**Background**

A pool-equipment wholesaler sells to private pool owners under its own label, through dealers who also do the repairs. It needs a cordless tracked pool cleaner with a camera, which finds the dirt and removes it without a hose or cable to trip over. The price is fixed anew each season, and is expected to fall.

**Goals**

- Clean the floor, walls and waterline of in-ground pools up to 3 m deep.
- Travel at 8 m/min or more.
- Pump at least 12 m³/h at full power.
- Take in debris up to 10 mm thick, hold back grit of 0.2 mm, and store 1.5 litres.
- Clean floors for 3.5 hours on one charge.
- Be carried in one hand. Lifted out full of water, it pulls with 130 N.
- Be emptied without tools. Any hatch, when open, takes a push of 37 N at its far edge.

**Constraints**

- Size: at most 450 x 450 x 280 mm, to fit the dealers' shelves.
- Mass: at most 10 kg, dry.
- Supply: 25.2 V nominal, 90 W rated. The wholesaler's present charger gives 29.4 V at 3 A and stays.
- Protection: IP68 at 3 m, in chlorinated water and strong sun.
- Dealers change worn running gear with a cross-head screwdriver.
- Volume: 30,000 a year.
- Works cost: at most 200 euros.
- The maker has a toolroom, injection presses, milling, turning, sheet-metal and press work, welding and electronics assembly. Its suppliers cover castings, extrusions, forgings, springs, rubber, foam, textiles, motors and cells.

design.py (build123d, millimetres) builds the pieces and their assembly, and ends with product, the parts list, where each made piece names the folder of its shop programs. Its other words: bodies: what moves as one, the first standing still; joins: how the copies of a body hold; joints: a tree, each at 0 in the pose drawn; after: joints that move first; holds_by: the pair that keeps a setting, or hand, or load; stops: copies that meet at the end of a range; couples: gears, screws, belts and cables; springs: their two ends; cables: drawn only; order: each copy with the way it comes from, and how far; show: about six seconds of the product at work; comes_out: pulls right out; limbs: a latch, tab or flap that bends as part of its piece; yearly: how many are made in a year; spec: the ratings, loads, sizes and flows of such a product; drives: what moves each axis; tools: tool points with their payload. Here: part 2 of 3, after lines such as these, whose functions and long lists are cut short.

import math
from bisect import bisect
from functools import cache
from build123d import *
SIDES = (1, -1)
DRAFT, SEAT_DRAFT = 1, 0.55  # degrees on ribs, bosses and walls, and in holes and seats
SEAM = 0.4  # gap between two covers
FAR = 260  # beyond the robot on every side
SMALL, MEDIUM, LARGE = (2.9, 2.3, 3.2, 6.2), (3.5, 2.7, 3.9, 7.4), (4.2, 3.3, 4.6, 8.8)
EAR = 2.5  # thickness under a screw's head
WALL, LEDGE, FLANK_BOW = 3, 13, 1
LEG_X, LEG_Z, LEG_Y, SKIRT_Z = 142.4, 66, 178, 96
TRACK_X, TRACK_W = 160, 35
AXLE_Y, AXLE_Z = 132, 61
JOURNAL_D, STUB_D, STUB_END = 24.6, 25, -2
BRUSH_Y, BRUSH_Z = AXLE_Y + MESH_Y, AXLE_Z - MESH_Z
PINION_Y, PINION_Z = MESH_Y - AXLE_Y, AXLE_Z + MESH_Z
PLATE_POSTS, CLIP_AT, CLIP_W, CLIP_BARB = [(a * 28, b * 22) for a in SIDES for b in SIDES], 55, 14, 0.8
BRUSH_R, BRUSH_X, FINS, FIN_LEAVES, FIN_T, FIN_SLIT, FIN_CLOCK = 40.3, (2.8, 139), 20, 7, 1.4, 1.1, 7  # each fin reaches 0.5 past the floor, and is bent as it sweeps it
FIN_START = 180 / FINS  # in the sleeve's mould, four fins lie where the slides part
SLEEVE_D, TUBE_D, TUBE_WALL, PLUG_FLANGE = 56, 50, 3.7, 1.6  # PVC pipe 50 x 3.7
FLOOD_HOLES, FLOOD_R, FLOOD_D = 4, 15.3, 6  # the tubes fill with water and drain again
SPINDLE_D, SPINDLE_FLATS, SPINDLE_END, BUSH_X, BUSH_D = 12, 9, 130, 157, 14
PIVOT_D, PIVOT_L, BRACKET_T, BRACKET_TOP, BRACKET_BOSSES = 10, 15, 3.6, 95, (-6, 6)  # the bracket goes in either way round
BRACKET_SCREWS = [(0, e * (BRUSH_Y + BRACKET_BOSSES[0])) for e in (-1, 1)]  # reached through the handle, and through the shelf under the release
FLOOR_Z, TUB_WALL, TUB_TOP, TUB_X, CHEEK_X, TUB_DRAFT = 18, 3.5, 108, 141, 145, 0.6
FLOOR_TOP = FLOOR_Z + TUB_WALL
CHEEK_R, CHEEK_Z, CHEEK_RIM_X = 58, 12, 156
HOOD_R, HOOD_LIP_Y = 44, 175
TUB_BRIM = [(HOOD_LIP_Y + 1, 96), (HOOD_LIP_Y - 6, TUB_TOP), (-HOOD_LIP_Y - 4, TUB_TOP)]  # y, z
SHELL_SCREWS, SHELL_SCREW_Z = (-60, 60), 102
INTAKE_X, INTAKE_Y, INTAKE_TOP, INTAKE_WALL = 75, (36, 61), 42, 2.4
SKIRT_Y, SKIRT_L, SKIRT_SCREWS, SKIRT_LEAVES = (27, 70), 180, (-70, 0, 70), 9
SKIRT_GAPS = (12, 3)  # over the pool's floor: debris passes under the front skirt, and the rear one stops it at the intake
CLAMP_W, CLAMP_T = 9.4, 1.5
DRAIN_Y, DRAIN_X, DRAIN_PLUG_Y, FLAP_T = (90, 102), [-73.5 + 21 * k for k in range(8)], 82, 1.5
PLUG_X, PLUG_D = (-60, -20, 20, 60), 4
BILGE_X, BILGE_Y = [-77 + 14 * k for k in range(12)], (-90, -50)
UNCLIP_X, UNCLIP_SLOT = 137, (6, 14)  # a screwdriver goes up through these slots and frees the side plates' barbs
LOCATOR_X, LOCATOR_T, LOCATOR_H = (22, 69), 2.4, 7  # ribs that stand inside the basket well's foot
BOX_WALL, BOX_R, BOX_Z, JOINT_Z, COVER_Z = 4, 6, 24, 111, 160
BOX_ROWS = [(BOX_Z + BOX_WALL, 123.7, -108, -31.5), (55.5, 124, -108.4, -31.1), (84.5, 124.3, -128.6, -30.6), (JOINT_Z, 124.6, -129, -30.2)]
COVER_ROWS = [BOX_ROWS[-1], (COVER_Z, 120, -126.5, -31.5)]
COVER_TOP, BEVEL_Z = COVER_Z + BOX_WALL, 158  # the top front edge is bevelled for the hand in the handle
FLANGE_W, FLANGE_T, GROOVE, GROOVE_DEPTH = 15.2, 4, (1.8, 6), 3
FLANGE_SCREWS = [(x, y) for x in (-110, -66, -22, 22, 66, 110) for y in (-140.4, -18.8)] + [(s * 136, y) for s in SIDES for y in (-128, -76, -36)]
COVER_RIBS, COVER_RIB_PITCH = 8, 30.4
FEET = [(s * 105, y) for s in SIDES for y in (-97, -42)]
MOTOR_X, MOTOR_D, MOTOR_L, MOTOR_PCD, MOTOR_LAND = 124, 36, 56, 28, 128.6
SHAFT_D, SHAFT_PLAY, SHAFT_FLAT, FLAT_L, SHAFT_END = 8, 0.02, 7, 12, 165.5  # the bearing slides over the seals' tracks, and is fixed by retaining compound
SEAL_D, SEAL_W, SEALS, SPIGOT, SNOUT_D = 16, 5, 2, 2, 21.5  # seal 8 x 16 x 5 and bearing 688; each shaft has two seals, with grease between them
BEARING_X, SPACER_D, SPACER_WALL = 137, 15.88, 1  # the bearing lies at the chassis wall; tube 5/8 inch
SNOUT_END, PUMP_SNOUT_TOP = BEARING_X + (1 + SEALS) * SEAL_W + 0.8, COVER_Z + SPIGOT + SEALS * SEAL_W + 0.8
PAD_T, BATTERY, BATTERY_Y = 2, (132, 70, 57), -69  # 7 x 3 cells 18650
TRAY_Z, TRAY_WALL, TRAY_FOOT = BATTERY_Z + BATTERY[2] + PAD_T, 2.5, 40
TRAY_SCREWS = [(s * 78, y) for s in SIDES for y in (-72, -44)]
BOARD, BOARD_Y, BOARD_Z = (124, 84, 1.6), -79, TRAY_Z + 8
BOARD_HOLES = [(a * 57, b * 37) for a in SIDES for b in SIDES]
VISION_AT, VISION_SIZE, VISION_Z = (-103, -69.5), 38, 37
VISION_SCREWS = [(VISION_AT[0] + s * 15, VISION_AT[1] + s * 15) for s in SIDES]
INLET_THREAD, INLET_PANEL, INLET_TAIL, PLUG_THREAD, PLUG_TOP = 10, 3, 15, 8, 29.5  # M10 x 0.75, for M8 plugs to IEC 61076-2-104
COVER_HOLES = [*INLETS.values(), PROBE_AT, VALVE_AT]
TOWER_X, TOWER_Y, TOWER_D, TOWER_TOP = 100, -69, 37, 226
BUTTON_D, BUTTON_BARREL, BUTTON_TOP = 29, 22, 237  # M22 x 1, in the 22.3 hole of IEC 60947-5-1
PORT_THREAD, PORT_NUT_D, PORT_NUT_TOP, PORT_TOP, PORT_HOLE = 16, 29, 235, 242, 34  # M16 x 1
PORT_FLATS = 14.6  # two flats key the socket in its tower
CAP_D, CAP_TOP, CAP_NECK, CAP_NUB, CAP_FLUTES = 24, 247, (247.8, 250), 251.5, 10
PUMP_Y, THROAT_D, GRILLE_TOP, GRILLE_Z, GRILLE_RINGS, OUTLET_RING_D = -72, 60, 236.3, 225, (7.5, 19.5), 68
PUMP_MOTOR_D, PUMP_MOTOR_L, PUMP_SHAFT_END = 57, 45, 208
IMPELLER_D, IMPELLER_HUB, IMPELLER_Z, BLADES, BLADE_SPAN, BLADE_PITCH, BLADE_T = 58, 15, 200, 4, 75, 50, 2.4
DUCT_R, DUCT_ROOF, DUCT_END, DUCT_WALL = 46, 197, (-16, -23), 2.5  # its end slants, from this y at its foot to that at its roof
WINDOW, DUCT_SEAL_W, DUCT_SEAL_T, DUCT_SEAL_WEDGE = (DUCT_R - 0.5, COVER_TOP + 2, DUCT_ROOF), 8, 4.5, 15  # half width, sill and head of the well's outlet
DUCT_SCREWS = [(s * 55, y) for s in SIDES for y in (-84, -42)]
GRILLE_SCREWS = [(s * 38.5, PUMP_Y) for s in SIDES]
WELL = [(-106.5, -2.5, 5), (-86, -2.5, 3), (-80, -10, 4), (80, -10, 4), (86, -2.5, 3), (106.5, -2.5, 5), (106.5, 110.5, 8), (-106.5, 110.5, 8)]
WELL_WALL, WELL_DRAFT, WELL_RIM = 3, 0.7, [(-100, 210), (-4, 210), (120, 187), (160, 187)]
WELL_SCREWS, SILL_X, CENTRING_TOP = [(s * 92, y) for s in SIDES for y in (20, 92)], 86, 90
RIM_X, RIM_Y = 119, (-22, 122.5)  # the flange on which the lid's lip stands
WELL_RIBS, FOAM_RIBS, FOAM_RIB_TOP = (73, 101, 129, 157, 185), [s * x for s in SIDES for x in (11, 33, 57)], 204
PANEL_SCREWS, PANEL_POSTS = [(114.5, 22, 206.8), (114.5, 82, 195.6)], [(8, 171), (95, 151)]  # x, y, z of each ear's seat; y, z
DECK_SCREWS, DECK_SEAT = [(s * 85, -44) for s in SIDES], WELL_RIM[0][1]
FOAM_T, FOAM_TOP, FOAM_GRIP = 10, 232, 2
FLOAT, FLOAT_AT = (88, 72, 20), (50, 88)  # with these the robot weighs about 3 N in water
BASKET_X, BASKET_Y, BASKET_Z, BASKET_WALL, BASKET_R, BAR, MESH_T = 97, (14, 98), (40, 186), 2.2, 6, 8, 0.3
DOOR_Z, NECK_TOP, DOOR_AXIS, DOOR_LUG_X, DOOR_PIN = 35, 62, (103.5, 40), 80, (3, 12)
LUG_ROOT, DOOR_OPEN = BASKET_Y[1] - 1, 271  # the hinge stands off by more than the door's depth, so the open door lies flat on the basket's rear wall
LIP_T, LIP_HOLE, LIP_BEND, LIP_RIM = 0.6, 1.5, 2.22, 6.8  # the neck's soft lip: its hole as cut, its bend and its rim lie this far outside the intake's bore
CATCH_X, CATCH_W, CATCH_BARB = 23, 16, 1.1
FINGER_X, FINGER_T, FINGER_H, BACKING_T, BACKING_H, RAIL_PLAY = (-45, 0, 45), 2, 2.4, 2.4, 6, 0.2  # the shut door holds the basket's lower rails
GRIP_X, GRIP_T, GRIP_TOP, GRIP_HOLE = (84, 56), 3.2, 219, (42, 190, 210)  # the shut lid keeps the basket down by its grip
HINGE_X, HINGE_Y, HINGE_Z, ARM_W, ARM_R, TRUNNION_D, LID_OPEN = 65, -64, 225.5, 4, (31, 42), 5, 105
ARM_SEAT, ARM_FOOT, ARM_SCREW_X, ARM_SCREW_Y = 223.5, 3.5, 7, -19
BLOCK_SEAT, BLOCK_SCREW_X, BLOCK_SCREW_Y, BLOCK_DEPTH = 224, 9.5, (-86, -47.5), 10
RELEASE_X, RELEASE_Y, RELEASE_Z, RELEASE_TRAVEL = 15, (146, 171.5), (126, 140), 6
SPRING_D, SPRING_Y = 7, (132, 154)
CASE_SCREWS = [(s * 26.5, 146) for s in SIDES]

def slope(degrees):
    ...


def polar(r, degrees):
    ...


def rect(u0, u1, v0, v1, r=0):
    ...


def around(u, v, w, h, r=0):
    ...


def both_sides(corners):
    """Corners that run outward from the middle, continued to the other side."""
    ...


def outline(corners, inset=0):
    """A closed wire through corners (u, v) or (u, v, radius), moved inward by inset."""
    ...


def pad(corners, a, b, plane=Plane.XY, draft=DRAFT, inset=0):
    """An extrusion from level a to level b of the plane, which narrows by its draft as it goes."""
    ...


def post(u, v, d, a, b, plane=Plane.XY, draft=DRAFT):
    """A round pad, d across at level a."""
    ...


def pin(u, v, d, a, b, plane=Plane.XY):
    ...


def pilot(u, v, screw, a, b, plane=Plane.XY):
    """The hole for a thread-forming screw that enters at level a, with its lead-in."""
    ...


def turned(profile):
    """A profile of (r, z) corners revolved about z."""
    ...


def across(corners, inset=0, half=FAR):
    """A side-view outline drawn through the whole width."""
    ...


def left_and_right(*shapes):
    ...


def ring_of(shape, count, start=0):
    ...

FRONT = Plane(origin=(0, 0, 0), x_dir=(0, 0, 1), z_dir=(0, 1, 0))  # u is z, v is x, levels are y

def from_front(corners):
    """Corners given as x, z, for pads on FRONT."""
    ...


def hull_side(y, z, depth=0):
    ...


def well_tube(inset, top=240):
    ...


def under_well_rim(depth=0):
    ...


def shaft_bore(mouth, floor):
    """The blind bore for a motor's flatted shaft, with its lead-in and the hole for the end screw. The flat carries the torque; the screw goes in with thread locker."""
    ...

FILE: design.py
# Brushes. Their z runs outward from the middle of the robot

def make_brush_sleeve():
    leaf = (BRUSH_X[1] - BRUSH_X[0] + FIN_SLIT) / FIN_LEAVES
    with BuildPart() as sleeve:
        with BuildSketch(Plane.XY.offset(BRUSH_X[0])):
            Circle(SLEEVE_D / 2)
            Circle(TUBE_D / 2 - 0.55, mode=Mode.SUBTRACT)  # stretched over the tube
        extrude(amount=BRUSH_X[1] - BRUSH_X[0])
        fin = [(SLEEVE_D / 2 - 0.5, -FIN_T / 2), (BRUSH_R, -0.45), (BRUSH_R, 0.45), (SLEEVE_D / 2 - 0.5, FIN_T / 2)]
        add([copy for k in range(FIN_LEAVES) for copy in ring_of(pad(fin, BRUSH_X[0] + k * leaf, BRUSH_X[0] + (k + 1) * leaf - FIN_SLIT, draft=0), FINS, FIN_START)])
    return sleeve.part


TUBE_X = (BRUSH_X[0] + PLUG_FLANGE, BRUSH_X[1] - PLUG_FLANGE)


def make_brush_tube():
    with BuildPart() as tube:
        with BuildSketch(Plane.XY.offset(TUBE_X[0])):
            Circle(TUBE_D / 2)
            Circle(TUBE_D / 2 - TUBE_WALL, mode=Mode.SUBTRACT)
        extrude(amount=TUBE_X[1] - TUBE_X[0])
    return tube.part


def plug_cup(face, way):
    """Flange and skirt of an end plug, with its flood holes."""
    r, seat = TUBE_D / 2 - TUBE_WALL - 0.15, face + way * PLUG_FLANGE
    cup = turned([(0, face), (TUBE_D / 2 - 0.2, face), (TUBE_D / 2 - 0.2, seat), (r, seat), (r - 0.12, seat + way * 11.3), (r - 0.7, seat + way * 12), (r - 1.9, seat + way * 12), (r - 2.1, face + way * 2.4), (0, face + way * 2.4)])
    return cup - ring_of(pin(FLOOD_R, 0, FLOOD_D, face, face + way * 3), FLOOD_HOLES, 45)


def make_drive_plug():
    face = BRUSH_X[1]
    with BuildPart() as plug:
        add(plug_cup(face, -1))
        add([post(0, 0, 17, face, TUB_X + 0.2), post(0, 0, 16.6, face - 2, SPINDLE_END - EAR), post(0, 0, SMALL[3] + 0.3, SPINDLE_END - EAR, SPINDLE_END - 13.5)])
        socket = post(0, 0, SPINDLE_D - 0.3, TUB_X + 0.2, SPINDLE_END, draft=0.5) & pad(around(0, 0, SPINDLE_FLATS + 0.4, 20), TUB_X + 0.2, SPINDLE_END, draft=0.5)
        add([socket, pilot(0, 0, SMALL, SPINDLE_END, SPINDLE_END - 11.5)], mode=Mode.SUBTRACT)
    return plug.part


def make_idle_plug():
    face = BRUSH_X[0]
    with BuildPart() as plug:
        add(plug_cup(face, 1))
        add([post(0, 0, PIVOT_D + 5, face, BRACKET_T / 2 + 0.3), post(0, 0, PIVOT_D + 5, face + 2, PIVOT_L + 4)])
        add(post(0, 0, PIVOT_D + 0.4, BRACKET_T / 2 + 0.3, PIVOT_L + 1.5, draft=0.5), mode=Mode.SUBTRACT)
    return plug.part


def make_centre_bracket():
    """Its z runs across the robot and its y points up."""
    top = BRACKET_TOP - BRUSH_Z
    with BuildPart() as bracket:
        with BuildSketch():
            Circle(TUBE_D / 2 - 1)
            Polygon((-14, 0), (14, 0), (BRACKET_BOSSES[1], top), (BRACKET_BOSSES[0], top), align=None)
        extrude(amount=BRACKET_T / 2, both=True, taper=DRAFT)
        add([post(0, 0, PIVOT_D, s * BRACKET_T / 2, s * PIVOT_L, draft=0.5) for s in SIDES])
        add([post(0, 0, PIVOT_D - 4.6, s * PIVOT_L, s * 1.2) for s in SIDES], mode=Mode.SUBTRACT)
        add([pin(0, x, MEDIUM[3], top - 13, top, FRONT) for x in BRACKET_BOSSES])
        add([pilot(0, x, MEDIUM, top, top - 11.5, FRONT) for x in BRACKET_BOSSES], mode=Mode.SUBTRACT)
    return bracket.part


# Chassis

def tub_x(z):
    """The inner face of a side wall."""
    return TUB_X + (z - FLOOR_TOP) * slope(TUB_DRAFT)


INTAKE = rect(-INTAKE_X, INTAKE_X, *INTAKE_Y, 4)
CLIP_HOOK = tub_x(AXLE_Z - CLIP_W / 2) - 0.3 - TRACK_X


def belly(inset):
    """Side view of what lies above the floor and the two brush hoods, inset from their underside."""
    r = HOOD_R + inset
    lip = math.degrees(math.acos((BRUSH_Y - HOOD_LIP_Y + inset) / r))
    arc = [Vector(polar(r, a)) + Vector(-BRUSH_Y, BRUSH_Z) for a in (2, 60, lip)]
    foot, top = Vector(arc[0].X + 0.6, FLOOR_Z + inset), Vector(arc[2].X - 2, TUB_TOP + 40)
    edges = [Edge.make_line(foot, arc[0]), Edge.make_three_point_arc(*arc), Edge.make_line(arc[2], top)]
    edges += [e.mirror(Plane.YZ) for e in edges] + [Edge.make_line(p, (-p.X, p.Y)) for p in (foot, top)]
    return Solid.extrude(Face(Plane.YZ.offset(-FAR) * Wire(edges)), (2 * FAR, 0, 0))


def between_walls(way):
    """The room between the side walls: it widens upward in the tub (1) and downward round the brushes (-1)."""
    low, high = (tub_x(-40), tub_x(200)) if way > 0 else (TUB_X + 0.4 + (TUB_TOP + 40) * slope(TUB_DRAFT), TUB_X + 0.4 + (TUB_TOP - 200) * slope(TUB_DRAFT))
    return pad([(-low, -40), (low, -40), (high, 200), (-high, 200)], -FAR, FAR, Plane.XZ, 0)


def bracket_pockets(inset):
    return [pad(around(0, s * BRUSH_Y, 8.3, 20.3, 3.6), BRUSH_Z + HOOD_R - 4 + inset * 1.6, BRACKET_TOP + inset, inset=-inset) for s in SIDES]


def well_locators():
    """Ribs with a lead-in that locate the basket well, and hold the feet of its long walls against the suction."""
    front, rear, knee = WELL[2][1] + WELL_WALL + 0.25, WELL[-1][1] - WELL_WALL - 0.25, FLOOR_TOP + LOCATOR_H / 2
    plans = [rect(0.25 - SILL_X, SILL_X - 0.25, rear - LOCATOR_T, rear), *(around(s * x, front + LOCATOR_T / 2, 14, LOCATOR_T) for s in SIDES for x in LOCATOR_X)]
    return [Solid.make_loft([Pos(Z=z) * outline(plan, inset) for z, inset in ((FLOOR_TOP, 0), (knee, 0.06), (FLOOR_TOP + LOCATOR_H, 0.7))], ruled=True) for plan in plans]


def make_chassis():
    side = Plane.YZ
    cheek = [(-AXLE_Y - CHEEK_R, LEG_Z - SEAM), (-AXLE_Y - CHEEK_R, 42, 50), (-AXLE_Y - 38, CHEEK_Z, 14), (AXLE_Y + 38, CHEEK_Z, 14), (AXLE_Y + CHEEK_R, 42, 50), (AXLE_Y + CHEEK_R, LEG_Z - SEAM)]
    upper = [(AXLE_Y + 53, LEG_Z - SEAM), (AXLE_Y + 52, 86), *TUB_BRIM, (-AXLE_Y - 53, 88), (-AXLE_Y - 53, LEG_Z - SEAM)]
    stub_end = TRACK_X + STUB_END
    with BuildPart() as chassis:
        add(across(cheek + upper, half=CHEEK_X))
        add(between_walls(1) & belly(TUB_WALL), mode=Mode.SUBTRACT)
        add(between_walls(-1) - belly(0), mode=Mode.SUBTRACT)
        add(bracket_pockets(EAR))
        add(bracket_pockets(0), mode=Mode.SUBTRACT)
        rim = pad(cheek, CHEEK_X, CHEEK_RIM_X, side) - pad([(cheek[0][0], 90), *cheek[1:-1], (cheek[-1][0], 90)], CHEEK_X, CHEEK_RIM_X, side, -DRAFT, 2.6)
        outward, bores = [rim], []
        for s in SIDES:  # wheel stubs and brush bearings
            outward += [post(s * AXLE_Y, AXLE_Z, STUB_D + 5.4, CHEEK_X, stub_end, side) - post(s * AXLE_Y, AXLE_Z, STUB_D - 0.05, stub_end, CHEEK_X, side, 0.6) - pad(around(s * AXLE_Y, AXLE_Z, 40, 3.2), stub_end, stub_end - 4.4, side),
                        post(s * AXLE_Y, AXLE_Z, LARGE[3] + 0.4, CHEEK_X, stub_end, side), post(s * BRUSH_Y, BRUSH_Z, 19.4, CHEEK_X, BUSH_X, side)]
            bores += [pilot(s * AXLE_Y, AXLE_Z, LARGE, stub_end, CHEEK_X - 1, side), pin(s * BRUSH_Y, BRUSH_Z, BUSH_D, TUB_X - 1, BUSH_X, side), post(s * BRUSH_Y, BRUSH_Z, BUSH_D + 1, BUSH_X, BUSH_X - 0.6, side, 45),
                      pad(around(s * (CLIP_AT - 1), AXLE_Z, 3.6, CLIP_W + 0.6), TUB_X - 1, CHEEK_X, side, 0)]
        for y in SHELL_SCREWS:
            end = round(hull_side(y, SHELL_SCREW_Z + 3, WALL), 1) - 0.1
            outward, bores = outward + [post(y, SHELL_SCREW_Z, MEDIUM[3] + 0.4, CHEEK_X, end, side)], bores + [pilot(y, SHELL_SCREW_Z, MEDIUM, end, CHEEK_X - 1.5, side)]
        outward += [post(y, AXLE_Z + z, 11.7, CHEEK_X, CHEEK_X + 5, side) - post(y, AXLE_Z + z, 8, CHEEK_X + 5, CHEEK_X, side) for y, z in PLATE_POSTS]
        slot = SNOUT_D / 2 + 0.05
        bores += [pad(rect(PINION_Y - slot, PINION_Y + slot, PINION_Z - slot, TUB_TOP + 20, slot - 0.1), TUB_X - 1, CHEEK_X, side, 0)]  # locates the sealed unit's snout, and so the pinion
        add(left_and_right(*outward))
        add(left_and_right(*bores), mode=Mode.SUBTRACT)
        skirt_screws = [(x, y) for x in SKIRT_SCREWS for y in SKIRT_Y]
        add([pad(INTAKE, FLOOR_TOP, INTAKE_TOP, inset=-INTAKE_WALL), *(post(x, y, MEDIUM[3], FLOOR_TOP, FLOOR_Z + 14) for x, y in skirt_screws)])
        add([*(pad(rect(-130, 130, y - 1, y + 1), FLOOR_TOP, BOX_Z - 0.5) for y in (-108, -30)), post(0, 0, 4.3, FLOOR_Z, CHEEK_Z)])  # two ribs, and the stub of the sprue
        add(well_locators())
        slots = [around(x, sum(DRAIN_Y) / 2, 18, DRAIN_Y[1] - DRAIN_Y[0], 2) for x in DRAIN_X] + [around(x, sum(BILGE_Y) / 2, 6, BILGE_Y[1] - BILGE_Y[0], 2.5) for x in BILGE_X]
        slots += [around(s * UNCLIP_X, e * (CLIP_AT + 4), *UNCLIP_SLOT, 2) for s in SIDES for e in SIDES]
        add([pad(INTAKE, FLOOR_Z, INTAKE_TOP, draft=-0.6), *(pad(slot, FLOOR_Z, FLOOR_TOP, draft=0) for slot in slots), *(pilot(x, y, MEDIUM, FLOOR_Z, FLOOR_Z + 11.5) for x, y in skirt_screws),
             *(pin(x, y, MEDIUM[2], FLOOR_Z, FLOOR_TOP) for x, y in FEET + WELL_SCREWS), *(pin(x, DRAIN_PLUG_Y, PLUG_D, FLOOR_Z, FLOOR_TOP) for x in PLUG_X),
             *(pin(x, y, MEDIUM[2], BRACKET_TOP, TUB_TOP) for x, y in BRACKET_SCREWS)], mode=Mode.SUBTRACT)
    return chassis.part


def slit_skirt(gap):
    """A slit blade beside the intake, which ends gap above the pool's floor; its foot lies under z = 0."""
    leaf = (SKIRT_L + 1.2) / SKIRT_LEAVES
    with BuildPart() as skirt:
        add(pad(rect(-SKIRT_L / 2, SKIRT_L / 2, -5, 7), 0, -EAR))
        add([pad(rect(-SKIRT_L / 2 + k * leaf + 0.1, -SKIRT_L / 2 + (k + 1) * leaf - 1.3, 5, 6.8), -EAR, gap - FLOOR_Z) for k in range(SKIRT_LEAVES)])
        add([pin(x, 0, MEDIUM[2], 0, -EAR) for x in SKIRT_SCREWS], mode=Mode.SUBTRACT)
    return skirt.part


def make_front_skirt():
    return slit_skirt(SKIRT_GAPS[0])


def make_skirt():
    return slit_skirt(SKIRT_GAPS[1])


CLAMP = around(0, 0, CLAMP_W, SKIRT_L - 2, 2)


def make_skirt_clamp():
    with BuildPart() as clamp:
        with BuildSketch():
            add(Face(outline(CLAMP)))
            with Locations([(0, along) for along in SKIRT_SCREWS]):
                Circle(MEDIUM[2] / 2, mode=Mode.SUBTRACT)
        extrude(amount=CLAMP_T)
    return clamp.part


def flap_plug(grip):
    """A pull-through plug that stands on z = 0."""
    r = PLUG_D / 2
    return turned([(0, 0), (r - 0.05, 0), (r - 0.05, grip), (r + 0.6, grip + 0.1), (r + 0.6, grip + 0.6), (r - 1, grip + 3.5), (0, grip + 3.5)])


def make_drain_flap():
    with BuildPart() as flap:
        add(pad(rect(DRAIN_X[0] - 13, DRAIN_X[-1] + 13, -4, DRAIN_Y[1] + 3 - DRAIN_PLUG_Y, 3), -FLAP_T, 0, draft=0))
        add([Pos(x, 0) * flap_plug(TUB_WALL) for x in PLUG_X])
    return flap.part



def box_plan(row):
    return rect(-row[1], row[1], row[2], row[3], BOX_R)


def box_body(rows, out, first, last):
    """The dry room grown by out, from height first to height last."""
    heights = [first, *(r[0] - 0.3 * out for r in rows[1:-1]), last]
    return Solid.make_loft([Pos(Z=z) * outline(box_plan(row), -out) for z, row in zip(heights, rows)], ruled=True)


def flange(out, a, b, draft=0):
    return pad(box_plan(BOX_ROWS[-1]), a, b, draft=draft, inset=-out)


MOTOR_HOLES = [polar(MOTOR_PCD / 2, 45 + 90 * k) for k in range(4)]


def make_sealed_housing():
    floor, face, side = BOX_Z + BOX_WALL, JOINT_Z - GROOVE_DEPTH, Plane.YZ
    with BuildPart() as box:
        add(box_body(BOX_ROWS, BOX_WALL, BOX_Z, face - 1))
        add([flange(FLANGE_W, face - FLANGE_T, face, DRAFT), flange(GROOVE[1] + 1.8, face, JOINT_Z, DRAFT)])
        add([post(x, y, MEDIUM[3], face - 1, JOINT_Z) for x, y in FLANGE_SCREWS] + [post(x, y, MEDIUM[3], face - 1, JOINT_Z - 14) for x, y in FLANGE_SCREWS])
        add(flange(GROOVE[1], face, JOINT_Z) - flange(GROOVE[0], face, JOINT_Z), mode=Mode.SUBTRACT)
        add(box_body(BOX_ROWS, 0, floor, JOINT_Z), mode=Mode.SUBTRACT)
        seat = pad(rect(PINION_Y - 13, PINION_Y + 13, BOX_ROWS[1][0] + 6, PINION_Z + 15), MOTOR_X, MOTOR_X + 1.5, side, 0)
        add(left_and_right(seat, post(PINION_Y, PINION_Z, MOTOR_D, MOTOR_X + 2, MOTOR_LAND, side), post(PINION_Y, PINION_Z, SNOUT_D, MOTOR_LAND, SNOUT_END, side, SEAT_DRAFT)))
        add(left_and_right(pin(PINION_Y, PINION_Z, SEAL_D, MOTOR_X - 1, SNOUT_END, side), post(PINION_Y, PINION_Z, SEAL_D + 1, SNOUT_END, SNOUT_END - 0.6, side, 45),
                           *(pin(PINION_Y + u, PINION_Z + v, 3.2, MOTOR_X - 1, TUB_X, side) for u, v in MOTOR_HOLES)), mode=Mode.SUBTRACT)
        add([post(x, y, MEDIUM[3] + 0.6, BOX_Z, FLOOR_TOP) for x, y in FEET] + [post(x, y, MEDIUM[3] + 0.6, floor, FLOOR_Z + 17.5) for x, y in FEET])
        add([post(x, y, MEDIUM[3] + 0.4, floor, TRAY_FOOT) for x, y in TRAY_SCREWS] + [post(x, y, SMALL[3], floor, VISION_Z) for x, y in VISION_SCREWS])
        add([pad(around(x, BATTERY_Y + s * (BATTERY[1] / 2 + 2.4), 2.2, 4), floor, floor + 9) for x in (-45, 0, 45) for s in SIDES])  # these locate the battery
        add([*(pilot(x, y, MEDIUM, JOINT_Z, JOINT_Z - 11.5) for x, y in FLANGE_SCREWS), *(pilot(x, y, MEDIUM, FLOOR_TOP, FLOOR_Z + 14.5) for x, y in FEET),
             *(pilot(x, y, MEDIUM, TRAY_FOOT, floor + 0.5) for x, y in TRAY_SCREWS), *(pilot(x, y, SMALL, VISION_Z, floor) for x, y in VISION_SCREWS)], mode=Mode.SUBTRACT)
    return box.part


def make_bearing_spacer():
    with BuildPart() as spacer:
        with BuildSketch():
            Circle(SPACER_D / 2)
            Circle(SPACER_D / 2 - SPACER_WALL, mode=Mode.SUBTRACT)
        extrude(amount=BEARING_X - MOTOR_X - SPIGOT)
    return spacer.part


def make_gasket():
    """Drawn free: the cover squeezes it by a quarter."""
    with BuildPart() as gasket:
        add(flange(GROOVE[1] - 0.8, JOINT_Z - GROOVE_DEPTH, JOINT_Z + 0.9))
        add(flange(GROOVE[0] + 0.7, JOINT_Z - GROOVE_DEPTH, JOINT_Z + 0.9), mode=Mode.SUBTRACT)
        fillet(gasket.edges().group_by(Axis.Z)[0] + gasket.edges().group_by(Axis.Z)[-1], 0.9)
    return gasket.part


def tower_room(s, out=0):
    return post(s * TOWER_X, TOWER_Y, TOWER_D - 2 * (3 - out), COVER_Z - 1 + out / 2, TOWER_TOP - 3 + out)


def cover_bevel(depth=0):
    """What lies ahead of the bevel on the cover's top front edge, depth under its face."""
    y = COVER_ROWS[1][2] - BOX_WALL - 0.4 + depth * math.sqrt(2)
    return across([(y - 15, BEVEL_Z - 15), (y + 10, BEVEL_Z + 10), (y - 15, BEVEL_Z + 10)])


def port_section(play, a, b):
    """The charging socket's barrel with its two flats."""
    return pin(0, 0, PORT_THREAD + play, a, b) & pad(around(0, 0, 2 * PORT_THREAD, PORT_FLATS + play), a, b, draft=0)


def make_sealed_cover():
    with BuildPart() as cover:
        add([flange(FLANGE_W, JOINT_Z, JOINT_Z + FLANGE_T, DRAFT), box_body(COVER_ROWS, BOX_WALL, JOINT_Z + 1, COVER_TOP)])
        front = (COVER_ROWS[0][2] - BOX_WALL, COVER_ROWS[1][2] - BOX_WALL)
        rib = lambda x: Solid.make_loft([Pos(Z=z) * outline(rect(x - w, x + w, y - 1.8, y + 1)) for z, y, w in ((JOINT_Z + FLANGE_T, front[0], 1.6), (COVER_TOP - 1, front[1], 1.1))], ruled=True)
        add([rib((k - (COVER_RIBS - 1) / 2) * COVER_RIB_PITCH) for k in range(COVER_RIBS)])
        add(cover_bevel(), mode=Mode.SUBTRACT)
        add([*(tower_room(s, 3) for s in SIDES), post(0, PUMP_Y, SNOUT_D, COVER_TOP, PUMP_SNOUT_TOP, draft=SEAT_DRAFT)])
        add([box_body(COVER_ROWS, 0, JOINT_Z, COVER_Z) - cover_bevel(BOX_WALL), *(tower_room(s) for s in SIDES)], mode=Mode.SUBTRACT)
        add([post(x, y, MEDIUM[3] + 0.6, COVER_Z, COVER_TOP - 14.5) for x, y in DUCT_SCREWS])
        add([pad(rect(x - 1.1, x + 1.1, COVER_ROWS[1][2] - 1, COVER_ROWS[1][3] + 1), COVER_Z, COVER_Z - 8) for x in (-34, 34)])  # these stiffen the top against 3 m of water
        holes = [(0, PUMP_Y, SEAL_D), *((u, PUMP_Y + v, 3.2) for u, v in MOTOR_HOLES), *((x, y, INLET_THREAD + 0.2) for x, y in COVER_HOLES)]
        add([post(x, y, 16.4, COVER_Z, COVER_TOP - INLET_PANEL) for x, y in COVER_HOLES], mode=Mode.SUBTRACT)  # seats for the sockets' nuts
        add([*(pin(x, y, d, COVER_Z - 1, PUMP_SNOUT_TOP) for x, y, d in holes), post(0, PUMP_Y, SEAL_D + 1, PUMP_SNOUT_TOP, PUMP_SNOUT_TOP - 0.6, draft=45),
             pin(TOWER_X, TOWER_Y, BUTTON_BARREL + 0.3, TOWER_TOP - 4, TOWER_TOP), Pos(-TOWER_X, TOWER_Y) * port_section(0.2, TOWER_TOP - 4, TOWER_TOP),
             *(pin(x, y, MEDIUM[2], JOINT_Z, JOINT_Z + FLANGE_T) for x, y in FLANGE_SCREWS), *(pilot(x, y, MEDIUM, COVER_TOP, COVER_TOP - 11.5) for x, y in DUCT_SCREWS)], mode=Mode.SUBTRACT)
    return cover.part


BATTERY_PAD = around(0, 0, BATTERY[0] - 8, BATTERY[1] - 10, 4)


def make_battery_pad():
    with BuildPart() as foam:
        with BuildSketch():
            add(Face(outline(BATTERY_PAD)))
        extrude(amount=PAD_T + 1)  # squeezed by a third
    return foam.part


def tray_hat(out):
    """The strap over the battery, grown from its inside."""
    half = BATTERY[0] / 2 + 0.3 + out
    return pad([(-half - 1.2, TRAY_FOOT - 1), (half + 1.2, TRAY_FOOT - 1), (half, TRAY_Z + out), (-half, TRAY_Z + out)], -FAR, FAR, Plane.XZ, 0)


def make_board_tray():
    (y0, y1), half = (TRAY_SCREWS[0][1] - 7, TRAY_SCREWS[1][1] + 7), TRAY_SCREWS[0][0] + 5
    with BuildPart() as tray:
        add(tray_hat(TRAY_WALL) & pad(rect(-FAR, FAR, y0, y1), TRAY_FOOT, TRAY_Z + TRAY_WALL))
        add([pad(rect(-half, half, y0, y1), TRAY_FOOT, TRAY_FOOT + EAR, draft=0), pad(rect(-BOARD[0] / 2, BOARD[0] / 2, BOARD_Y - BOARD[1] / 2, y1 - 1), TRAY_Z, TRAY_Z + TRAY_WALL, draft=0)])
        add(tray_hat(0), mode=Mode.SUBTRACT)
        add([post(x, BOARD_Y + y, SMALL[3], TRAY_Z + TRAY_WALL, BOARD_Z) for x, y in BOARD_HOLES])
        add([*(pilot(x, BOARD_Y + y, SMALL, BOARD_Z, TRAY_Z - 1) for x, y in BOARD_HOLES), *(pin(x, y, MEDIUM[2], TRAY_FOOT, TRAY_FOOT + EAR) for x, y in TRAY_SCREWS)], mode=Mode.SUBTRACT)
    return tray.part


def make_main_board():
    with BuildPart() as board:
        with BuildSketch():
            RectangleRounded(*BOARD[:2], 3)
            with Locations(BOARD_HOLES):
                Circle(SMALL[2] / 2, mode=Mode.SUBTRACT)
        extrude(amount=BOARD[2])
    return board.part


CAP_MOUTH, CAP_FLOOR, CAP_CORE = PORT_NUT_TOP + 0.2, CAP_TOP - 3, PORT_THREAD - 1


def make_port_cap():
    with BuildPart() as cap:
        add(turned([(PORT_THREAD / 2, CAP_MOUTH), (CAP_D / 2, CAP_MOUTH), (CAP_D / 2 - 0.2, CAP_TOP, 0.8), (3.4, CAP_TOP), (3.3, CAP_NECK[0]), (2.4, CAP_NECK[0] + 0.4), (2.4, CAP_NECK[1] - 0.4), (3.3, CAP_NECK[1]),
                    (3.2, CAP_NUB, 0.6), (1.2, CAP_NUB), (1.1, CAP_TOP), (0, CAP_TOP), (0, CAP_FLOOR), (CAP_CORE / 2, CAP_FLOOR), (CAP_CORE / 2, PORT_TOP + 0.3), (PORT_THREAD / 2, PORT_TOP + 0.3)]))
        add(ring_of(post(CAP_D / 2 + 1.2, 0, 5, CAP_TOP, PORT_NUT_TOP + 2), CAP_FLUTES), mode=Mode.SUBTRACT)
    return cap.part


# Pump

def impeller_blade(reach=IMPELLER_D / 2, low=0, high=BLADE_T):
    """One helical blade, from low to high above its underside."""
    sections = []
    for k in range(7):
        z = IMPELLER_Z + BLADE_PITCH * BLADE_SPAN / 360 * k / 6
        sections.append(Rot(Z=-BLADE_SPAN * k / 6) * Plane.XZ.location * outline(rect(IMPELLER_HUB / 2 - 1.5, reach, z + low, z + high)))
    return Solid.make_loft(sections)


IMPELLER_HUB_Z, IMPELLER_WAIST = (IMPELLER_Z - 3, IMPELLER_Z + 15), IMPELLER_Z + 6


def make_impeller():
    low, high = IMPELLER_HUB_Z
    with BuildPart() as impeller:
        add([post(0, 0, IMPELLER_HUB, IMPELLER_WAIST, end, draft=SEAT_DRAFT) for end in IMPELLER_HUB_Z])
        add(ring_of(impeller_blade(), BLADES))
        add([shaft_bore(low, PUMP_SHAFT_END), post(0, 0, 9.4, high, PUMP_SHAFT_END + EAR)], mode=Mode.SUBTRACT)
    return impeller.part


def duct_hood(out, end=20):
    r = DUCT_R + out
    return pad([(-r, PUMP_Y - r, r - 2), (r, PUMP_Y - r, r - 2), (r, end), (-r, end)], COVER_TOP - (out < DUCT_WALL), DUCT_ROOF + out)


def duct_throat(out):
    r = THROAT_D / 2 + out
    return Pos(0, PUMP_Y) * turned([(0, DUCT_ROOF - 1), (r + 4, DUCT_ROOF - 1), (r, DUCT_ROOF + 3 + 0.4 * out), (r - 0.3, GRILLE_Z - EAR + (out < DUCT_WALL)), (0, GRILLE_Z - EAR + (out < DUCT_WALL))])


def duct_mouth():
    return pad(from_front(rect(-DUCT_R - 0.3, DUCT_R + 0.3, COVER_TOP + 1.6, DUCT_ROOF + 0.4)), DUCT_END[0], COVER_ROWS[1][3] - 1, FRONT, 0.7)


def behind_duct():
    return across([(DUCT_END[0], 0), (DUCT_END[0], COVER_TOP), (DUCT_END[1], DUCT_ROOF + DUCT_WALL), (DUCT_END[1], FAR), (FAR, FAR), (FAR, 0)])


def make_pump_duct():
    with BuildPart() as duct:
        add([duct_hood(DUCT_WALL), duct_throat(DUCT_WALL)])
        add(left_and_right(*(pad(rect(DUCT_R + 1, x + 5, y - 6, y + 6, 2), COVER_TOP, COVER_TOP + EAR) for x, y in DUCT_SCREWS[:2])))
        add([duct_hood(0), duct_throat(0)], mode=Mode.SUBTRACT)
        add(pad(rect(-DUCT_R - 1, DUCT_R + 1, COVER_ROWS[1][3], 0), COVER_TOP, COVER_TOP + 2, draft=0))  # bridges the cover's flange
        add([behind_duct(), duct_mouth()], mode=Mode.SUBTRACT)
        add([pin(x, y, MEDIUM[2], COVER_TOP, COVER_TOP + EAR) for x, y in DUCT_SCREWS], mode=Mode.SUBTRACT)
    return duct.part


def make_outlet_grille():
    foot, r = GRILLE_Z - EAR, THROAT_D / 2
    hexagon = lambda size: [polar(size, 60 * k) for k in range(6)]
    with BuildPart() as grille:
        add(turned([(r - 0.3, foot), (r + 4, foot), (r + 4, GRILLE_Z), (r + 1.2, GRILLE_Z), (r + 1.05, GRILLE_TOP), (r - 0.25, GRILLE_TOP), (r - 0.4, foot + 3)]))
        add([pad(hexagon(size), foot + 3, GRILLE_TOP, inset=-0.8) - pad(hexagon(size), foot + 3, GRILLE_TOP, draft=-DRAFT, inset=0.8) for size in GRILLE_RINGS])
        add(ring_of(pad(rect(GRILLE_RINGS[0], r + 0.4, -0.8, 0.8), foot + 3, GRILLE_TOP), 6))
        add([pad(around(x - math.copysign(1.5, x), y - PUMP_Y, 11, 9, 3), foot, GRILLE_Z, draft=0) for x, y in GRILLE_SCREWS])
        add([pin(x, y - PUMP_Y, SMALL[2], foot, GRILLE_Z) for x, y in GRILLE_SCREWS], mode=Mode.SUBTRACT)
    return grille.part


# Basket well, basket, hinges and release

def well_x(z, inset=0):
    return WELL[5][0] + (z - FLOOR_TOP) * slope(WELL_DRAFT) - inset


WINDOW_PLAN = rect(-WINDOW[0], *WINDOW, 2)
DUCT_SEAL = rect(-WINDOW[0] - DUCT_SEAL_W, WINDOW[0] + DUCT_SEAL_W, WINDOW[1] - DUCT_SEAL_W, WINDOW[2] + DUCT_SEAL_W, 4)


def well_window():
    return pad(from_front(WINDOW_PLAN), -FAR, -8, FRONT, 0)

def make_duct_seal():
    """A wedge, so that it comes down clear of the duct's edges and meets its slanted end face to face. Drawn free: that squeezes it by 30 %."""
    foot, top = DUCT_SEAL[0][1], DUCT_SEAL[-1][1]
    thick = DUCT_SEAL_T + (top - foot) * slope(DUCT_SEAL_WEDGE)
    with BuildPart() as seal:
        add(pad(DUCT_SEAL, 0, thick))
        add(pad(WINDOW_PLAN, 0, thick, draft=-DRAFT), mode=Mode.SUBTRACT)
        add(across([(foot, DUCT_SEAL_T), (top, thick), (top, thick + 1), (foot, thick + 1)]), mode=Mode.SUBTRACT)
    return seal.part


def make_basket_well():
    rim_top = WELL_RIM[0][1]
    with BuildPart() as well:
        add(well_tube(0))
        add(pad(rect(-RIM_X, RIM_X, *RIM_Y, 12), WELL_RIM[-1][1], rim_top, draft=-WELL_DRAFT) + pad(rect(-RIM_X, RIM_X, *RIM_Y, 12), WELL_RIM[-1][1], WELL_RIM[-1][1] - 5, draft=WELL_DRAFT) - under_well_rim(WELL_WALL))
        x, y = DECK_SCREWS[0]
        add(left_and_right(pad(rect(x - 6, x + 6, y - 6, -3.5, 2), DECK_SEAT, DECK_SEAT - EAR, draft=0),
                           *(pad([(y, DECK_SEAT - 1), (y, DECK_SEAT - 4), (-3, DECK_SEAT - 20), (-3, DECK_SEAT - 1)], x + k * 5 - 1, x + k * 5 + 1, Plane.YZ, 0) & pad(around(x + k * 5, -20, 2, 80), DECK_SEAT - 1, DECK_SEAT - 21, draft=0.6) for k in SIDES)))
        add(under_well_rim(), mode=Mode.INTERSECT)
        add(left_and_right(*(post(x, y, MEDIUM[3] + 0.2, z - 3, end) for x, y, z in PANEL_SCREWS for end in (z, z - 14))))
        add([pad(from_front(around(0, z, 2 * (WELL[5][0] - WELL[-1][2]), 2.6)), WELL[-1][1] - 1, RIM_Y[1] - 0.3, FRONT) for z in WELL_RIBS])  # these hold the rear wall against the suction
        add(well_tube(WELL_WALL), mode=Mode.SUBTRACT)
        add(left_and_right(pad([(SILL_X, -1.5), (well_x(FLOOR_TOP, 1), -1.5, 4), (well_x(FLOOR_TOP, 1), 109.5, 7), (SILL_X, 109.5)], FLOOR_TOP, FLOOR_TOP + WELL_WALL, draft=0)))
        add([post(x, y, MEDIUM[3] + 0.4, FLOOR_TOP + 1, DOOR_Z) for x, y in WELL_SCREWS])  # the basket stands on these
        add([pad(rect(x - 2.25, x + 2.25, -14, 0), FLOOR_TOP, FOAM_RIB_TOP, draft=SEAT_DRAFT) & well_tube(1) for x in FOAM_RIBS])  # these stiffen the front wall, hold the foam off it, and bar the window
        guide = [(BASKET_X + 0.6, FLOOR_TOP + 1), (WELL[5][0] - 1, FLOOR_TOP + 1), (WELL[5][0] - 1, CENTRING_TOP), (BASKET_X + 1.2, CENTRING_TOP - 25)]
        add(left_and_right(pad(guide, -FAR, FAR, Plane.XZ, 0) & pad(around(BASKET_X, BASKET_MID, 40, 2.8), FLOOR_TOP, CENTRING_TOP, draft=SEAT_DRAFT)))  # these centre the basket
        add([well_window(), *(pilot(x, y, MEDIUM, FLOOR_TOP, FLOOR_Z + 14.5) for x, y in WELL_SCREWS), *(pin(x, y, MEDIUM[2], DECK_SEAT - EAR, DECK_SEAT) for x, y in DECK_SCREWS),
             *left_and_right(*(pilot(x, y, MEDIUM, z, z - 11.5) for x, y, z in PANEL_SCREWS))], mode=Mode.SUBTRACT)
    return well.part


# The foam presses on the floor, both walls and the lid, so that no water passes it by
FOAM_FOOT, FOAM_SHOULDER = FLOOR_TOP - 0.5, FOAM_TOP - 2.5
FOAM = both_sides([(SILL_X + 0.5, FOAM_FOOT, 1), (SILL_X + 0.5, FOAM_FOOT + WELL_WALL, 1), (well_x(FOAM_FOOT, WELL_WALL - FOAM_GRIP), FOAM_FOOT + WELL_WALL, 2),
                   (well_x(FOAM_SHOULDER, WELL_WALL - FOAM_GRIP), FOAM_SHOULDER, 4), (HINGE_X, FOAM_TOP, 100)])


def make_filter_foam():
    with BuildPart() as foam:
        with BuildSketch():
            add(Face(outline(FOAM)))
        extrude(amount=FOAM_T)
    return foam.part


def make_float():
    with BuildPart() as foam:
        with BuildSketch():
            RectangleRounded(*FLOAT[:2], 8)
        extrude(amount=FLOAT[2], taper=2)
        fillet(foam.edges().group_by(Axis.Z)[-1], 4)
    return foam.part


BASKET_MID, BASKET_H = sum(BASKET_Y) / 2, BASKET_Z[1] - BASKET_Z[0]
BASKET_D = BASKET_Y[1] - BASKET_Y[0]


def basket_body(inset=0):
    return pad(rect(-BASKET_X, BASKET_X, *BASKET_Y, BASKET_R), BASKET_Z[0], BASKET_Z[1] - inset, inset=inset)


def mesh_places():
    """Where the panels lie on the basket's inside: z outward, y up the wall."""
    wall = lambda turn, half: Pos(0, BASKET_MID, BASKET_Z[0]) * Rot(Z=turn) * Pos(0, BASKET_WALL - half) * Rot(X=90 - DRAFT)
    return {"wide": [wall(turn, BASKET_D / 2) for turn in (0, 180)], "narrow": [wall(turn, BASKET_X) for turn in (90, 270)], "top": [Pos(0, BASKET_MID, BASKET_Z[1] - BASKET_WALL)]}


def mesh_field(kind, inset=0):
    """Half width, lower and upper edge of a panel."""
    lean = BASKET_H * slope(DRAFT)
    half = (BASKET_D / 2 if kind == "narrow" else BASKET_X) - BASKET_R - lean - 0.5 - inset
    depth = BASKET_D / 2 - BASKET_R - lean + 1 - inset
    return (half, -depth, depth) if kind == "top" else (half, 5 + inset, BASKET_H - 6 - inset)


def mesh_outline(kind):
    half, low, high = mesh_field(kind)
    return rect(-half, half, low, high, 1)


def mesh_panel(kind):
    with BuildPart() as mesh:
        with BuildSketch():
            add(Face(outline(mesh_outline(kind))))
        extrude(amount=MESH_T)
    return mesh.part


def make_wide_mesh():
    return mesh_panel("wide")


def make_narrow_mesh():
    return mesh_panel("narrow")


def make_top_mesh():
    return mesh_panel("top")


def basket_windows(kind):
    half, low, high = mesh_field(kind, 3)
    columns = 2 if kind == "narrow" else 4
    w, h = (2 * half + BAR) / columns, (high - low + BAR) / 2
    return [pad(around(w * (i + 0.5) - half - BAR / 2, h * (j + 0.5) + low - BAR / 2, w - BAR, h - BAR, 3), MESH_T, BASKET_WALL + 1, draft=-3) for i in range(columns) for j in range(2)]


def door_pin_holes(d):
    return left_and_right(pin(*DOOR_AXIS, d, DOOR_LUG_X - 9, FAR, Plane.YZ))


def grip_hole():
    return pad(from_front(rect(-GRIP_HOLE[0], *GRIP_HOLE, 6)), -FAR, BASKET_MID + GRIP_T, FRONT, 0)


def make_basket():
    y, z = DOOR_AXIS
    with BuildPart() as basket:
        add(basket_body())
        add(basket_body(BASKET_WALL), mode=Mode.SUBTRACT)
        for kind, places in mesh_places().items():
            add([place * room for place in places for room in (mesh_panel(kind).solid(), *basket_windows(kind))], mode=Mode.SUBTRACT)
        add(pad(around(0, BASKET_MID, FAR, GRIP_T), BASKET_Z[1] - 0.5, GRIP_TOP, draft=SEAT_DRAFT) & pad(both_sides([(GRIP_X[0], BASKET_Z[1] - 1), (GRIP_X[1], GRIP_TOP, 8)]), -FAR, FAR, Plane.XZ, 0))
        add(grip_hole(), mode=Mode.SUBTRACT)
        add(left_and_right(pad([(LUG_ROOT, z), (y - 3, z), (y - 3, z - 3, 2.5), (y + 3.2, z - 3, 3), (y + 3.2, z + 3, 2), (LUG_ROOT, z + 5)], DOOR_LUG_X - 7, DOOR_LUG_X, Plane.YZ, 0)))
        add(door_pin_holes(DOOR_PIN[0] - 0.08), mode=Mode.SUBTRACT)
    return basket.part


def door_neck(out):
    """It slides over the intake with 0.5 of play, which the lip closes: about 3 % of the water would pass the mesh here, and meet only the foam."""
    return pad(INTAKE, DOOR_Z - (out < 2), NECK_TOP - 2 + out, inset=-INTAKE_WALL - 0.3 - out)


CATCH_Y, CATCH_Z = BASKET_Y[0] - 0.2, BASKET_Z[0] + mesh_field("wide", 3)[1] + 0.2


def barb_window(top):
    """The way for the steel that forms the barb's underside."""
    return pad(rect(CATCH_X - 4.4, CATCH_X + 4.4, CATCH_Y - 0.4, CATCH_Y + 1.5), DOOR_Z, top)


def door_fingers():
    """They stand outside the basket's long rails, under its uprights, and keep the rails on the door's rim as the mesh clogs"""
    y, z = BASKET_Y[1], BASKET_Z[0]
    side = across([(y - 1, DOOR_Z), (y + 1, DOOR_Z), (y + 2.6, z), (y + 2.4, z + FINGER_H), (y + 1, z + FINGER_H), (y + RAIL_PLAY, z), (y - 1, z)])
    rear = [side & pad(around(x, y, FINGER_T, 10), z, end) for x in FINGER_X for end in (DOOR_Z, z + FINGER_H)]
    return [*rear, *(finger.mirror(Plane.XZ.offset(-BASKET_MID)) for finger in rear)]


BACKING_Y = BASKET_Y[0] + BASKET_WALL + RAIL_PLAY


def catch_backing():
    """A wall with a lead-in, which keeps the front rail under the barb and shuts the catch's notch"""
    y, z, top = BACKING_Y, BASKET_Z[0], BASKET_Z[0] + BACKING_H
    side = across([(y - 1, DOOR_Z + 1), (y + BACKING_T, DOOR_Z + 1), (y + BACKING_T - 0.2, top), (y + 1.5, top), (y + 0.1, z + 2), (y, z), (y - 1, z)])
    return side & pad(around(CATCH_X, y, CATCH_W + 7, 10), DOOR_Z + 1, top)


def make_basket_door():
    plan, (y, z), f, sill = rect(-BASKET_X, BASKET_X, *BASKET_Y, BASKET_R), DOOR_AXIS, CATCH_Y, CATCH_Z
    with BuildPart() as door:
        add(pad(plan, BASKET_Z[0], DOOR_Z))
        add(pad(plan, BASKET_Z[0], DOOR_Z + 2, inset=BASKET_WALL), mode=Mode.SUBTRACT)
        add(door_neck(2))
        add(pad(INTAKE, DOOR_Z, DOOR_Z + LIP_T, inset=-LIP_RIM - 0.2), mode=Mode.SUBTRACT)  # the lip's seat
        add(pad(INTAKE, DOOR_Z, DOOR_Z + LIP_T + 1.8, draft=45, inset=-INTAKE_WALL - LIP_T - 1.8), mode=Mode.SUBTRACT)  # leads the neck onto the intake, and gives the lip room to bend up
        add([door_neck(0), pad(rect(-INTAKE_X, INTAKE_X, INTAKE_Y[0] + 5, INTAKE_Y[1] + 1, 3), NECK_TOP - 3, NECK_TOP, draft=0), *(pin(x, INTAKE_Y[0] + 0.5, PLUG_D, NECK_TOP - 3, NECK_TOP) for x in PLUG_X)], mode=Mode.SUBTRACT)
        add(left_and_right(pad([(LUG_ROOT, DOOR_Z), (y + 3.4, DOOR_Z, 3), (y + 3.4, z + 3.4, 3.3), (y - 3.4, z + 3.4, 3.3), (y - 3.4, z - 0.3), (LUG_ROOT, z - 0.3)], DOOR_LUG_X + 0.3, DOOR_LUG_X + 4.3, Plane.YZ, 0)))
        add(door_pin_holes(DOOR_PIN[0] + 0.5), mode=Mode.SUBTRACT)
        add([*door_fingers(), catch_backing()])
        add(pad(rect(CATCH_X - CATCH_W / 2 - 1.5, CATCH_X + CATCH_W / 2 + 1.5, f - 1.5, BACKING_Y), BASKET_Z[0], DOOR_Z + 2), mode=Mode.SUBTRACT)
        add([pad(rect(CATCH_X - CATCH_W / 2, CATCH_X + CATCH_W / 2, f - 1.6, f), DOOR_Z, sill + 6, draft=0.6), pad(rect(CATCH_X - CATCH_W / 2 + 0.1, CATCH_X + CATCH_W / 2 - 0.1, f - 0.5, f + 1), DOOR_Z, DOOR_Z + 2)])
        add(pad([(f - 0.5, sill), (f + CATCH_BARB, sill), (f + CATCH_BARB, sill + 0.6), (f - 0.5, sill + 5)], CATCH_X - 4, CATCH_X + 4, Plane.YZ, 0))
        add(barb_window(sill), mode=Mode.SUBTRACT)
    return door.part


def make_neck_lip():
    """Cut flat, and drawn with its edge turned up along the intake's wall."""
    top = LIP_T + LIP_BEND - LIP_HOLE
    with BuildPart() as lip:
        add([pad(INTAKE, 0, LIP_T, draft=0, inset=-LIP_RIM), pad(INTAKE, LIP_T, top, draft=0, inset=-LIP_BEND - LIP_T)])
        add(pad(INTAKE, -1, top + 1, draft=0, inset=-LIP_BEND), mode=Mode.SUBTRACT)
    return lip.part


def make_intake_flap():
    """It lies under z = 0, with its plugs pointing up; in the basket it is turned over."""
    with BuildPart() as flap:
        add(pad(rect(-INTAKE_X - 3, INTAKE_X + 3, INTAKE_Y[0] - INTAKE_Y[1] - 3.5, 4, 3), -FLAP_T, 0, draft=0))
        add([Pos(x, 0) * flap_plug(2) for x in PLUG_X])
    return flap.part


def make_hinge_arm():
    """A goose neck; its z is the hinge axis and its y points up."""
    seat, screw, half, depth = ARM_SEAT - HINGE_Z, ARM_SCREW_Y - HINGE_Y, TRUNNION_D / 2, ARM_R[1] - ARM_R[0]
    with BuildPart() as arm:
        with BuildSketch():
            Circle(ARM_R[1])
            Circle(ARM_R[0], mode=Mode.SUBTRACT)
            Polygon((0, 0), polar(2 * ARM_R[1], -LID_OPEN), (ARM_R[1] * 2, -2 * ARM_R[1]), (ARM_R[1] * 2, seat), (10, seat), align=None, mode=Mode.INTERSECT)
            Polygon((0, half), (0, -half - 1.8), (ARM_R[0] / 2, half - depth), (ARM_R[1] - 5, half - depth), (ARM_R[1] - 0.2, -half), (ARM_R[1] - 0.2, half), rotation=-LID_OPEN, align=None)  # the spoke, which meets the stop
            Polygon(polar(ARM_R[1] - 1, -25), (screw + 4, seat - 6), (screw + 4, seat), (ARM_R[1] - 4, seat), align=None)  # gusset under the foot
            Circle(half + 2)
        extrude(amount=ARM_W / 2, both=True)
        add([post(0, 0, TRUNNION_D, s * ARM_W / 2, s * (ARM_W / 2 + 4.5), draft=0.5) for s in SIDES])
        add([pad(rect(ARM_R[0], screw + 4.5, seat - ARM_FOOT - 0.07, seat + 1), 0, s * (ARM_SCREW_X + 4.5), draft=SEAT_DRAFT) for s in SIDES])
        add(pad(rect(ARM_R[0] - 1, screw + 6, seat, seat + 2), -15, 15, draft=0), mode=Mode.SUBTRACT)
        add([pin(s * ARM_SCREW_X, screw, SMALL[2], seat - ARM_FOOT - 1, seat + 1, FRONT) for s in SIDES] + [post(0, 0, 2.2, s * (ARM_W / 2 + 4.5), 0) for s in SIDES], mode=Mode.SUBTRACT)
    return arm.part


def make_hinge_block():
    """A fork that is screwed up on both sides of the hinge axis, which is its x axis."""
    seat, (front, rear), r = BLOCK_SEAT - HINGE_Z, (y - HINGE_Y for y in BLOCK_SCREW_Y), TRUNNION_D / 2 + 0.15
    foot, inner, outer, half = seat - EAR, ARM_W / 2 + 0.3, ARM_W / 2 + 3.9, BLOCK_SCREW_X + 4.5
    cheek = rect(inner, outer, front - 3, rear + 4)
    belly_line = across([(front - 4, seat), (front - 4, foot - 1), (-6, -BLOCK_DEPTH, 10), (6, -BLOCK_DEPTH, 10), (rear + 5, foot - 1), (rear + 5, seat)])
    with BuildPart() as block:
        add(pad(rect(-half, half, front - 4.5, front + 4.5, 2), foot, seat))
        add(left_and_right(pad(cheek, foot, seat), pad(cheek, foot, -BLOCK_DEPTH) & belly_line, pad(rect(inner, outer, -r - 2.6, r + 2.6), foot, r + 1.5), pad(rect(inner + 0.5, half, rear - 4.5, rear + 4.5, 2), foot, seat)))
        add([pad(rect(-r, r, -r, 10, r - 0.01), -10, 10, Plane.YZ, 0), *(pin(s * BLOCK_SCREW_X, y, SMALL[2], foot, seat) for s in SIDES for y in (front, rear))], mode=Mode.SUBTRACT)
    return block.part


def spring_rib(y0, y1, top):
    """Keeps the spring down in its slot."""
    return pad(rect(-0.8, 0.8, y0, y1), top, RELEASE_Z[0] + SPRING_D + 0.6)


def make_release():
    (y0, y1), (z0, z1) = RELEASE_Y, RELEASE_Z
    with BuildPart() as release:
        add([pad(rect(-RELEASE_X, RELEASE_X, y0, y1, 1), z0, z1), pad(rect(-RELEASE_X - 3.5, RELEASE_X + 3.5, y0, y0 + 3), z0, z1)])
        add(across([(y1 + 1, z0 + 1), (y1 + 1, z1 + 1), (y1 - 7, z1 + 1)]), mode=Mode.SUBTRACT)  # the closing lid pushes it in
        cores = [rect(-SPRING_D / 2 - 0.5, SPRING_D / 2 + 0.5, y0 - 1, SPRING_Y[1]), rect(-RELEASE_X + 2, RELEASE_X - 2, SPRING_Y[1] + 2.2, y1 - 2)]
        cores += [rect(s * (SPRING_D / 2 + 2.5), s * (RELEASE_X - 2), y0 + 2.2, SPRING_Y[1]) for s in SIDES]
        add([pad(core, z0, z1 - 1.5) - across([(y1 - 0.6, z0), (y1, z1), (y1 - 8.6, z1)]) for core in cores], mode=Mode.SUBTRACT)
        add(spring_rib(y0 + 0.5, SPRING_Y[1] + 0.5, z1 - 1))
    return release.part


def case_plan():
    """The room in which the release slides; its ears stop on the two shoulders."""
    half = [(SPRING_D / 2 + 0.5, SPRING_Y[0]), (SPRING_D / 2 + 0.5, RELEASE_Y[0] - RELEASE_TRAVEL), (RELEASE_X + 3.9, RELEASE_Y[0] - RELEASE_TRAVEL), (RELEASE_X + 3.9, RELEASE_Y[0] + 3), (RELEASE_X + 0.3, RELEASE_Y[0] + 3), (RELEASE_X + 0.3, 170)]
    return both_sides(half)


def case_mouth():
    return pad(rect(-30, 30, 161, 180), RELEASE_Z[0], RELEASE_Z[1] + 4, draft=-DRAFT)


def make_release_case():
    z0, z1 = RELEASE_Z[0], RELEASE_Z[1] + 0.3
    with BuildPart() as case:
        add([pad(case_plan(), z0, z1 + 2, inset=-2), pad(rect(-CASE_SCREWS[0][0] - 4.5, CASE_SCREWS[0][0] + 4.5, CASE_SCREWS[0][1] - 4.5, CASE_SCREWS[0][1] + 4.5, 2), z0, z0 + EAR)])
        add([pad(case_plan(), z0, z1, draft=0.5), case_mouth(), *(pin(x, y, SMALL[2], z0, z0 + EAR) for x, y in CASE_SCREWS)], mode=Mode.SUBTRACT)
        add(spring_rib(SPRING_Y[0] - 0.5, RELEASE_Y[0] - RELEASE_TRAVEL - 0.5, z1 + 0.5))
    return case.part


def make_release_spring():
    with BuildPart() as spring:
        with BuildSketch():
            Circle(SPRING_D / 2)
            Circle(SPRING_D / 2 - 0.6, mode=Mode.SUBTRACT)
        extrude(amount=SPRING_Y[1] - SPRING_Y[0])
    return spring.part


# Bought parts

def cross_recess(d, top):
    return [pad(around(0, 0, *size), top, 0.4 * top, draft=0) for size in ((0.9 * d, 0.22 * d), (0.22 * d, 0.9 * d))]


def tapping_screw(d, length):
    head, high = round(1.9 * d, 1), round(0.83 * d, 2)
    with BuildPart() as screw:
        add(turned([(0, -length), (0.1 * d, -length), (d / 2, 0.8 * d - length), (d / 2, 0), (head / 2, 0), (head / 2, 0.55 * high), (0.33 * head, high), (0, high)]))
        add(cross_recess(d, high), mode=Mode.SUBTRACT)
    return screw.part


def pan_screw(d, length, head, high):
    with BuildPart() as screw:
        add(turned([(0, -length), (0.39 * d, -length), (d / 2, 0.12 * d - length), (d / 2, 0), (head / 2, 0), (head / 2, 0.45 * high), (0.3 * head, high), (0, high)]))
        add(cross_recess(d, high), mode=Mode.SUBTRACT)
    return screw.part


def ring(bore, d, a, b):
    with BuildPart() as part:
        add(turned(rect(bore / 2, d / 2, a, b)))
    return part.part


def motor_case(d, profile):
    """A motor behind its face at z = 0, with a spigot and four M3 holes."""
    with BuildPart() as case:
        add(turned([(0, -8), (SHAFT_D / 2 + 0.1, -8), (SHAFT_D / 2 + 0.1, SPIGOT - 0.5), (6, SPIGOT - 0.5), (6, SPIGOT), (SEAL_D / 2 - 0.05, SPIGOT), (SEAL_D / 2 - 0.05, 0), (d / 2, 0, 1.8), *profile]))
        add([pin(u, v, 3, 0, -7) for u, v in MOTOR_HOLES], mode=Mode.SUBTRACT)
    return case.part


def make_gear_motor():
    r = MOTOR_D / 2
    return motor_case(MOTOR_D, [(r, -31), (r - 0.5, -31), (r - 0.5, -32), (r, -32), (r, -MOTOR_L, 1.5), (0, -MOTOR_L)])


def make_pump_motor():
    r = PUMP_MOTOR_D / 2
    return motor_case(PUMP_MOTOR_D, [(r, -9), (r - 0.5, -9), (r - 0.5, 10 - PUMP_MOTOR_L), (r, 10 - PUMP_MOTOR_L), (r, -PUMP_MOTOR_L, 1.5), (0, -PUMP_MOTOR_L)])


def motor_shaft(length):
    """Ground all over. The flat runs out in a ramp and has its edges broken, and the seals go on over a thin sleeve."""
    r, flat = (SHAFT_D - SHAFT_PLAY) / 2, SHAFT_FLAT - SHAFT_D / 2
    with BuildPart() as shaft:
        add(turned([(0, -7.9), (r, -7.9), (r, length - 1.4), (r - 0.5, length), (2, length), (2, length - 10), (0, length - 10)]))
        add(pad([(flat, length), (flat, length - FLAT_L), (flat + 2 * slope(30), length - FLAT_L - 2), (SHAFT_D, length)], -SHAFT_D, SHAFT_D, Plane.XZ, 0), mode=Mode.SUBTRACT)
    return shaft.part


def make_shaft_seal():
    """The open side faces the water, at +z. The lip is drawn a little into the shaft."""
    r, h, w = SHAFT_D / 2, (SEAL_D - SHAFT_D) / 2, SEAL_W
    section = [(0.93, 0), (1, 0.1), (1, 0.9), (0.93, 1), (0.74, 1), (0.72, 0.28), (0.36, 0.28), (0.36, 0.56), (0.45, 0.8), (0.36, 0.95), (0.27, 0.95), (-0.04, 0.72), (0.2, 0.28), (0.4, 0)]
    with BuildPart() as seal:
        add(turned([(r + a * h, b * w) for a, b in section]))
    return seal.part


def make_brush_bush():
    with BuildPart() as bush:
        add(turned([(6, -14), (6.6, -14), (7, -13.2), (7, 0), (10, 0), (10, 1), (6.3, 1), (6, 0.7)]))
    return bush.part


def rounded_box(w, d, h, r):
    with BuildPart() as box:
        add(pad(around(0, 0, w, d, r), 0, h, draft=0))
    return box.part


def make_battery():
    with BuildPart() as pack:
        add(pad(rect(-BATTERY[0] / 2, BATTERY[0] / 2, 0, BATTERY[2], 9), -BATTERY[1] / 2, BATTERY[1] / 2, Plane.XZ, 0))
    return pack.part
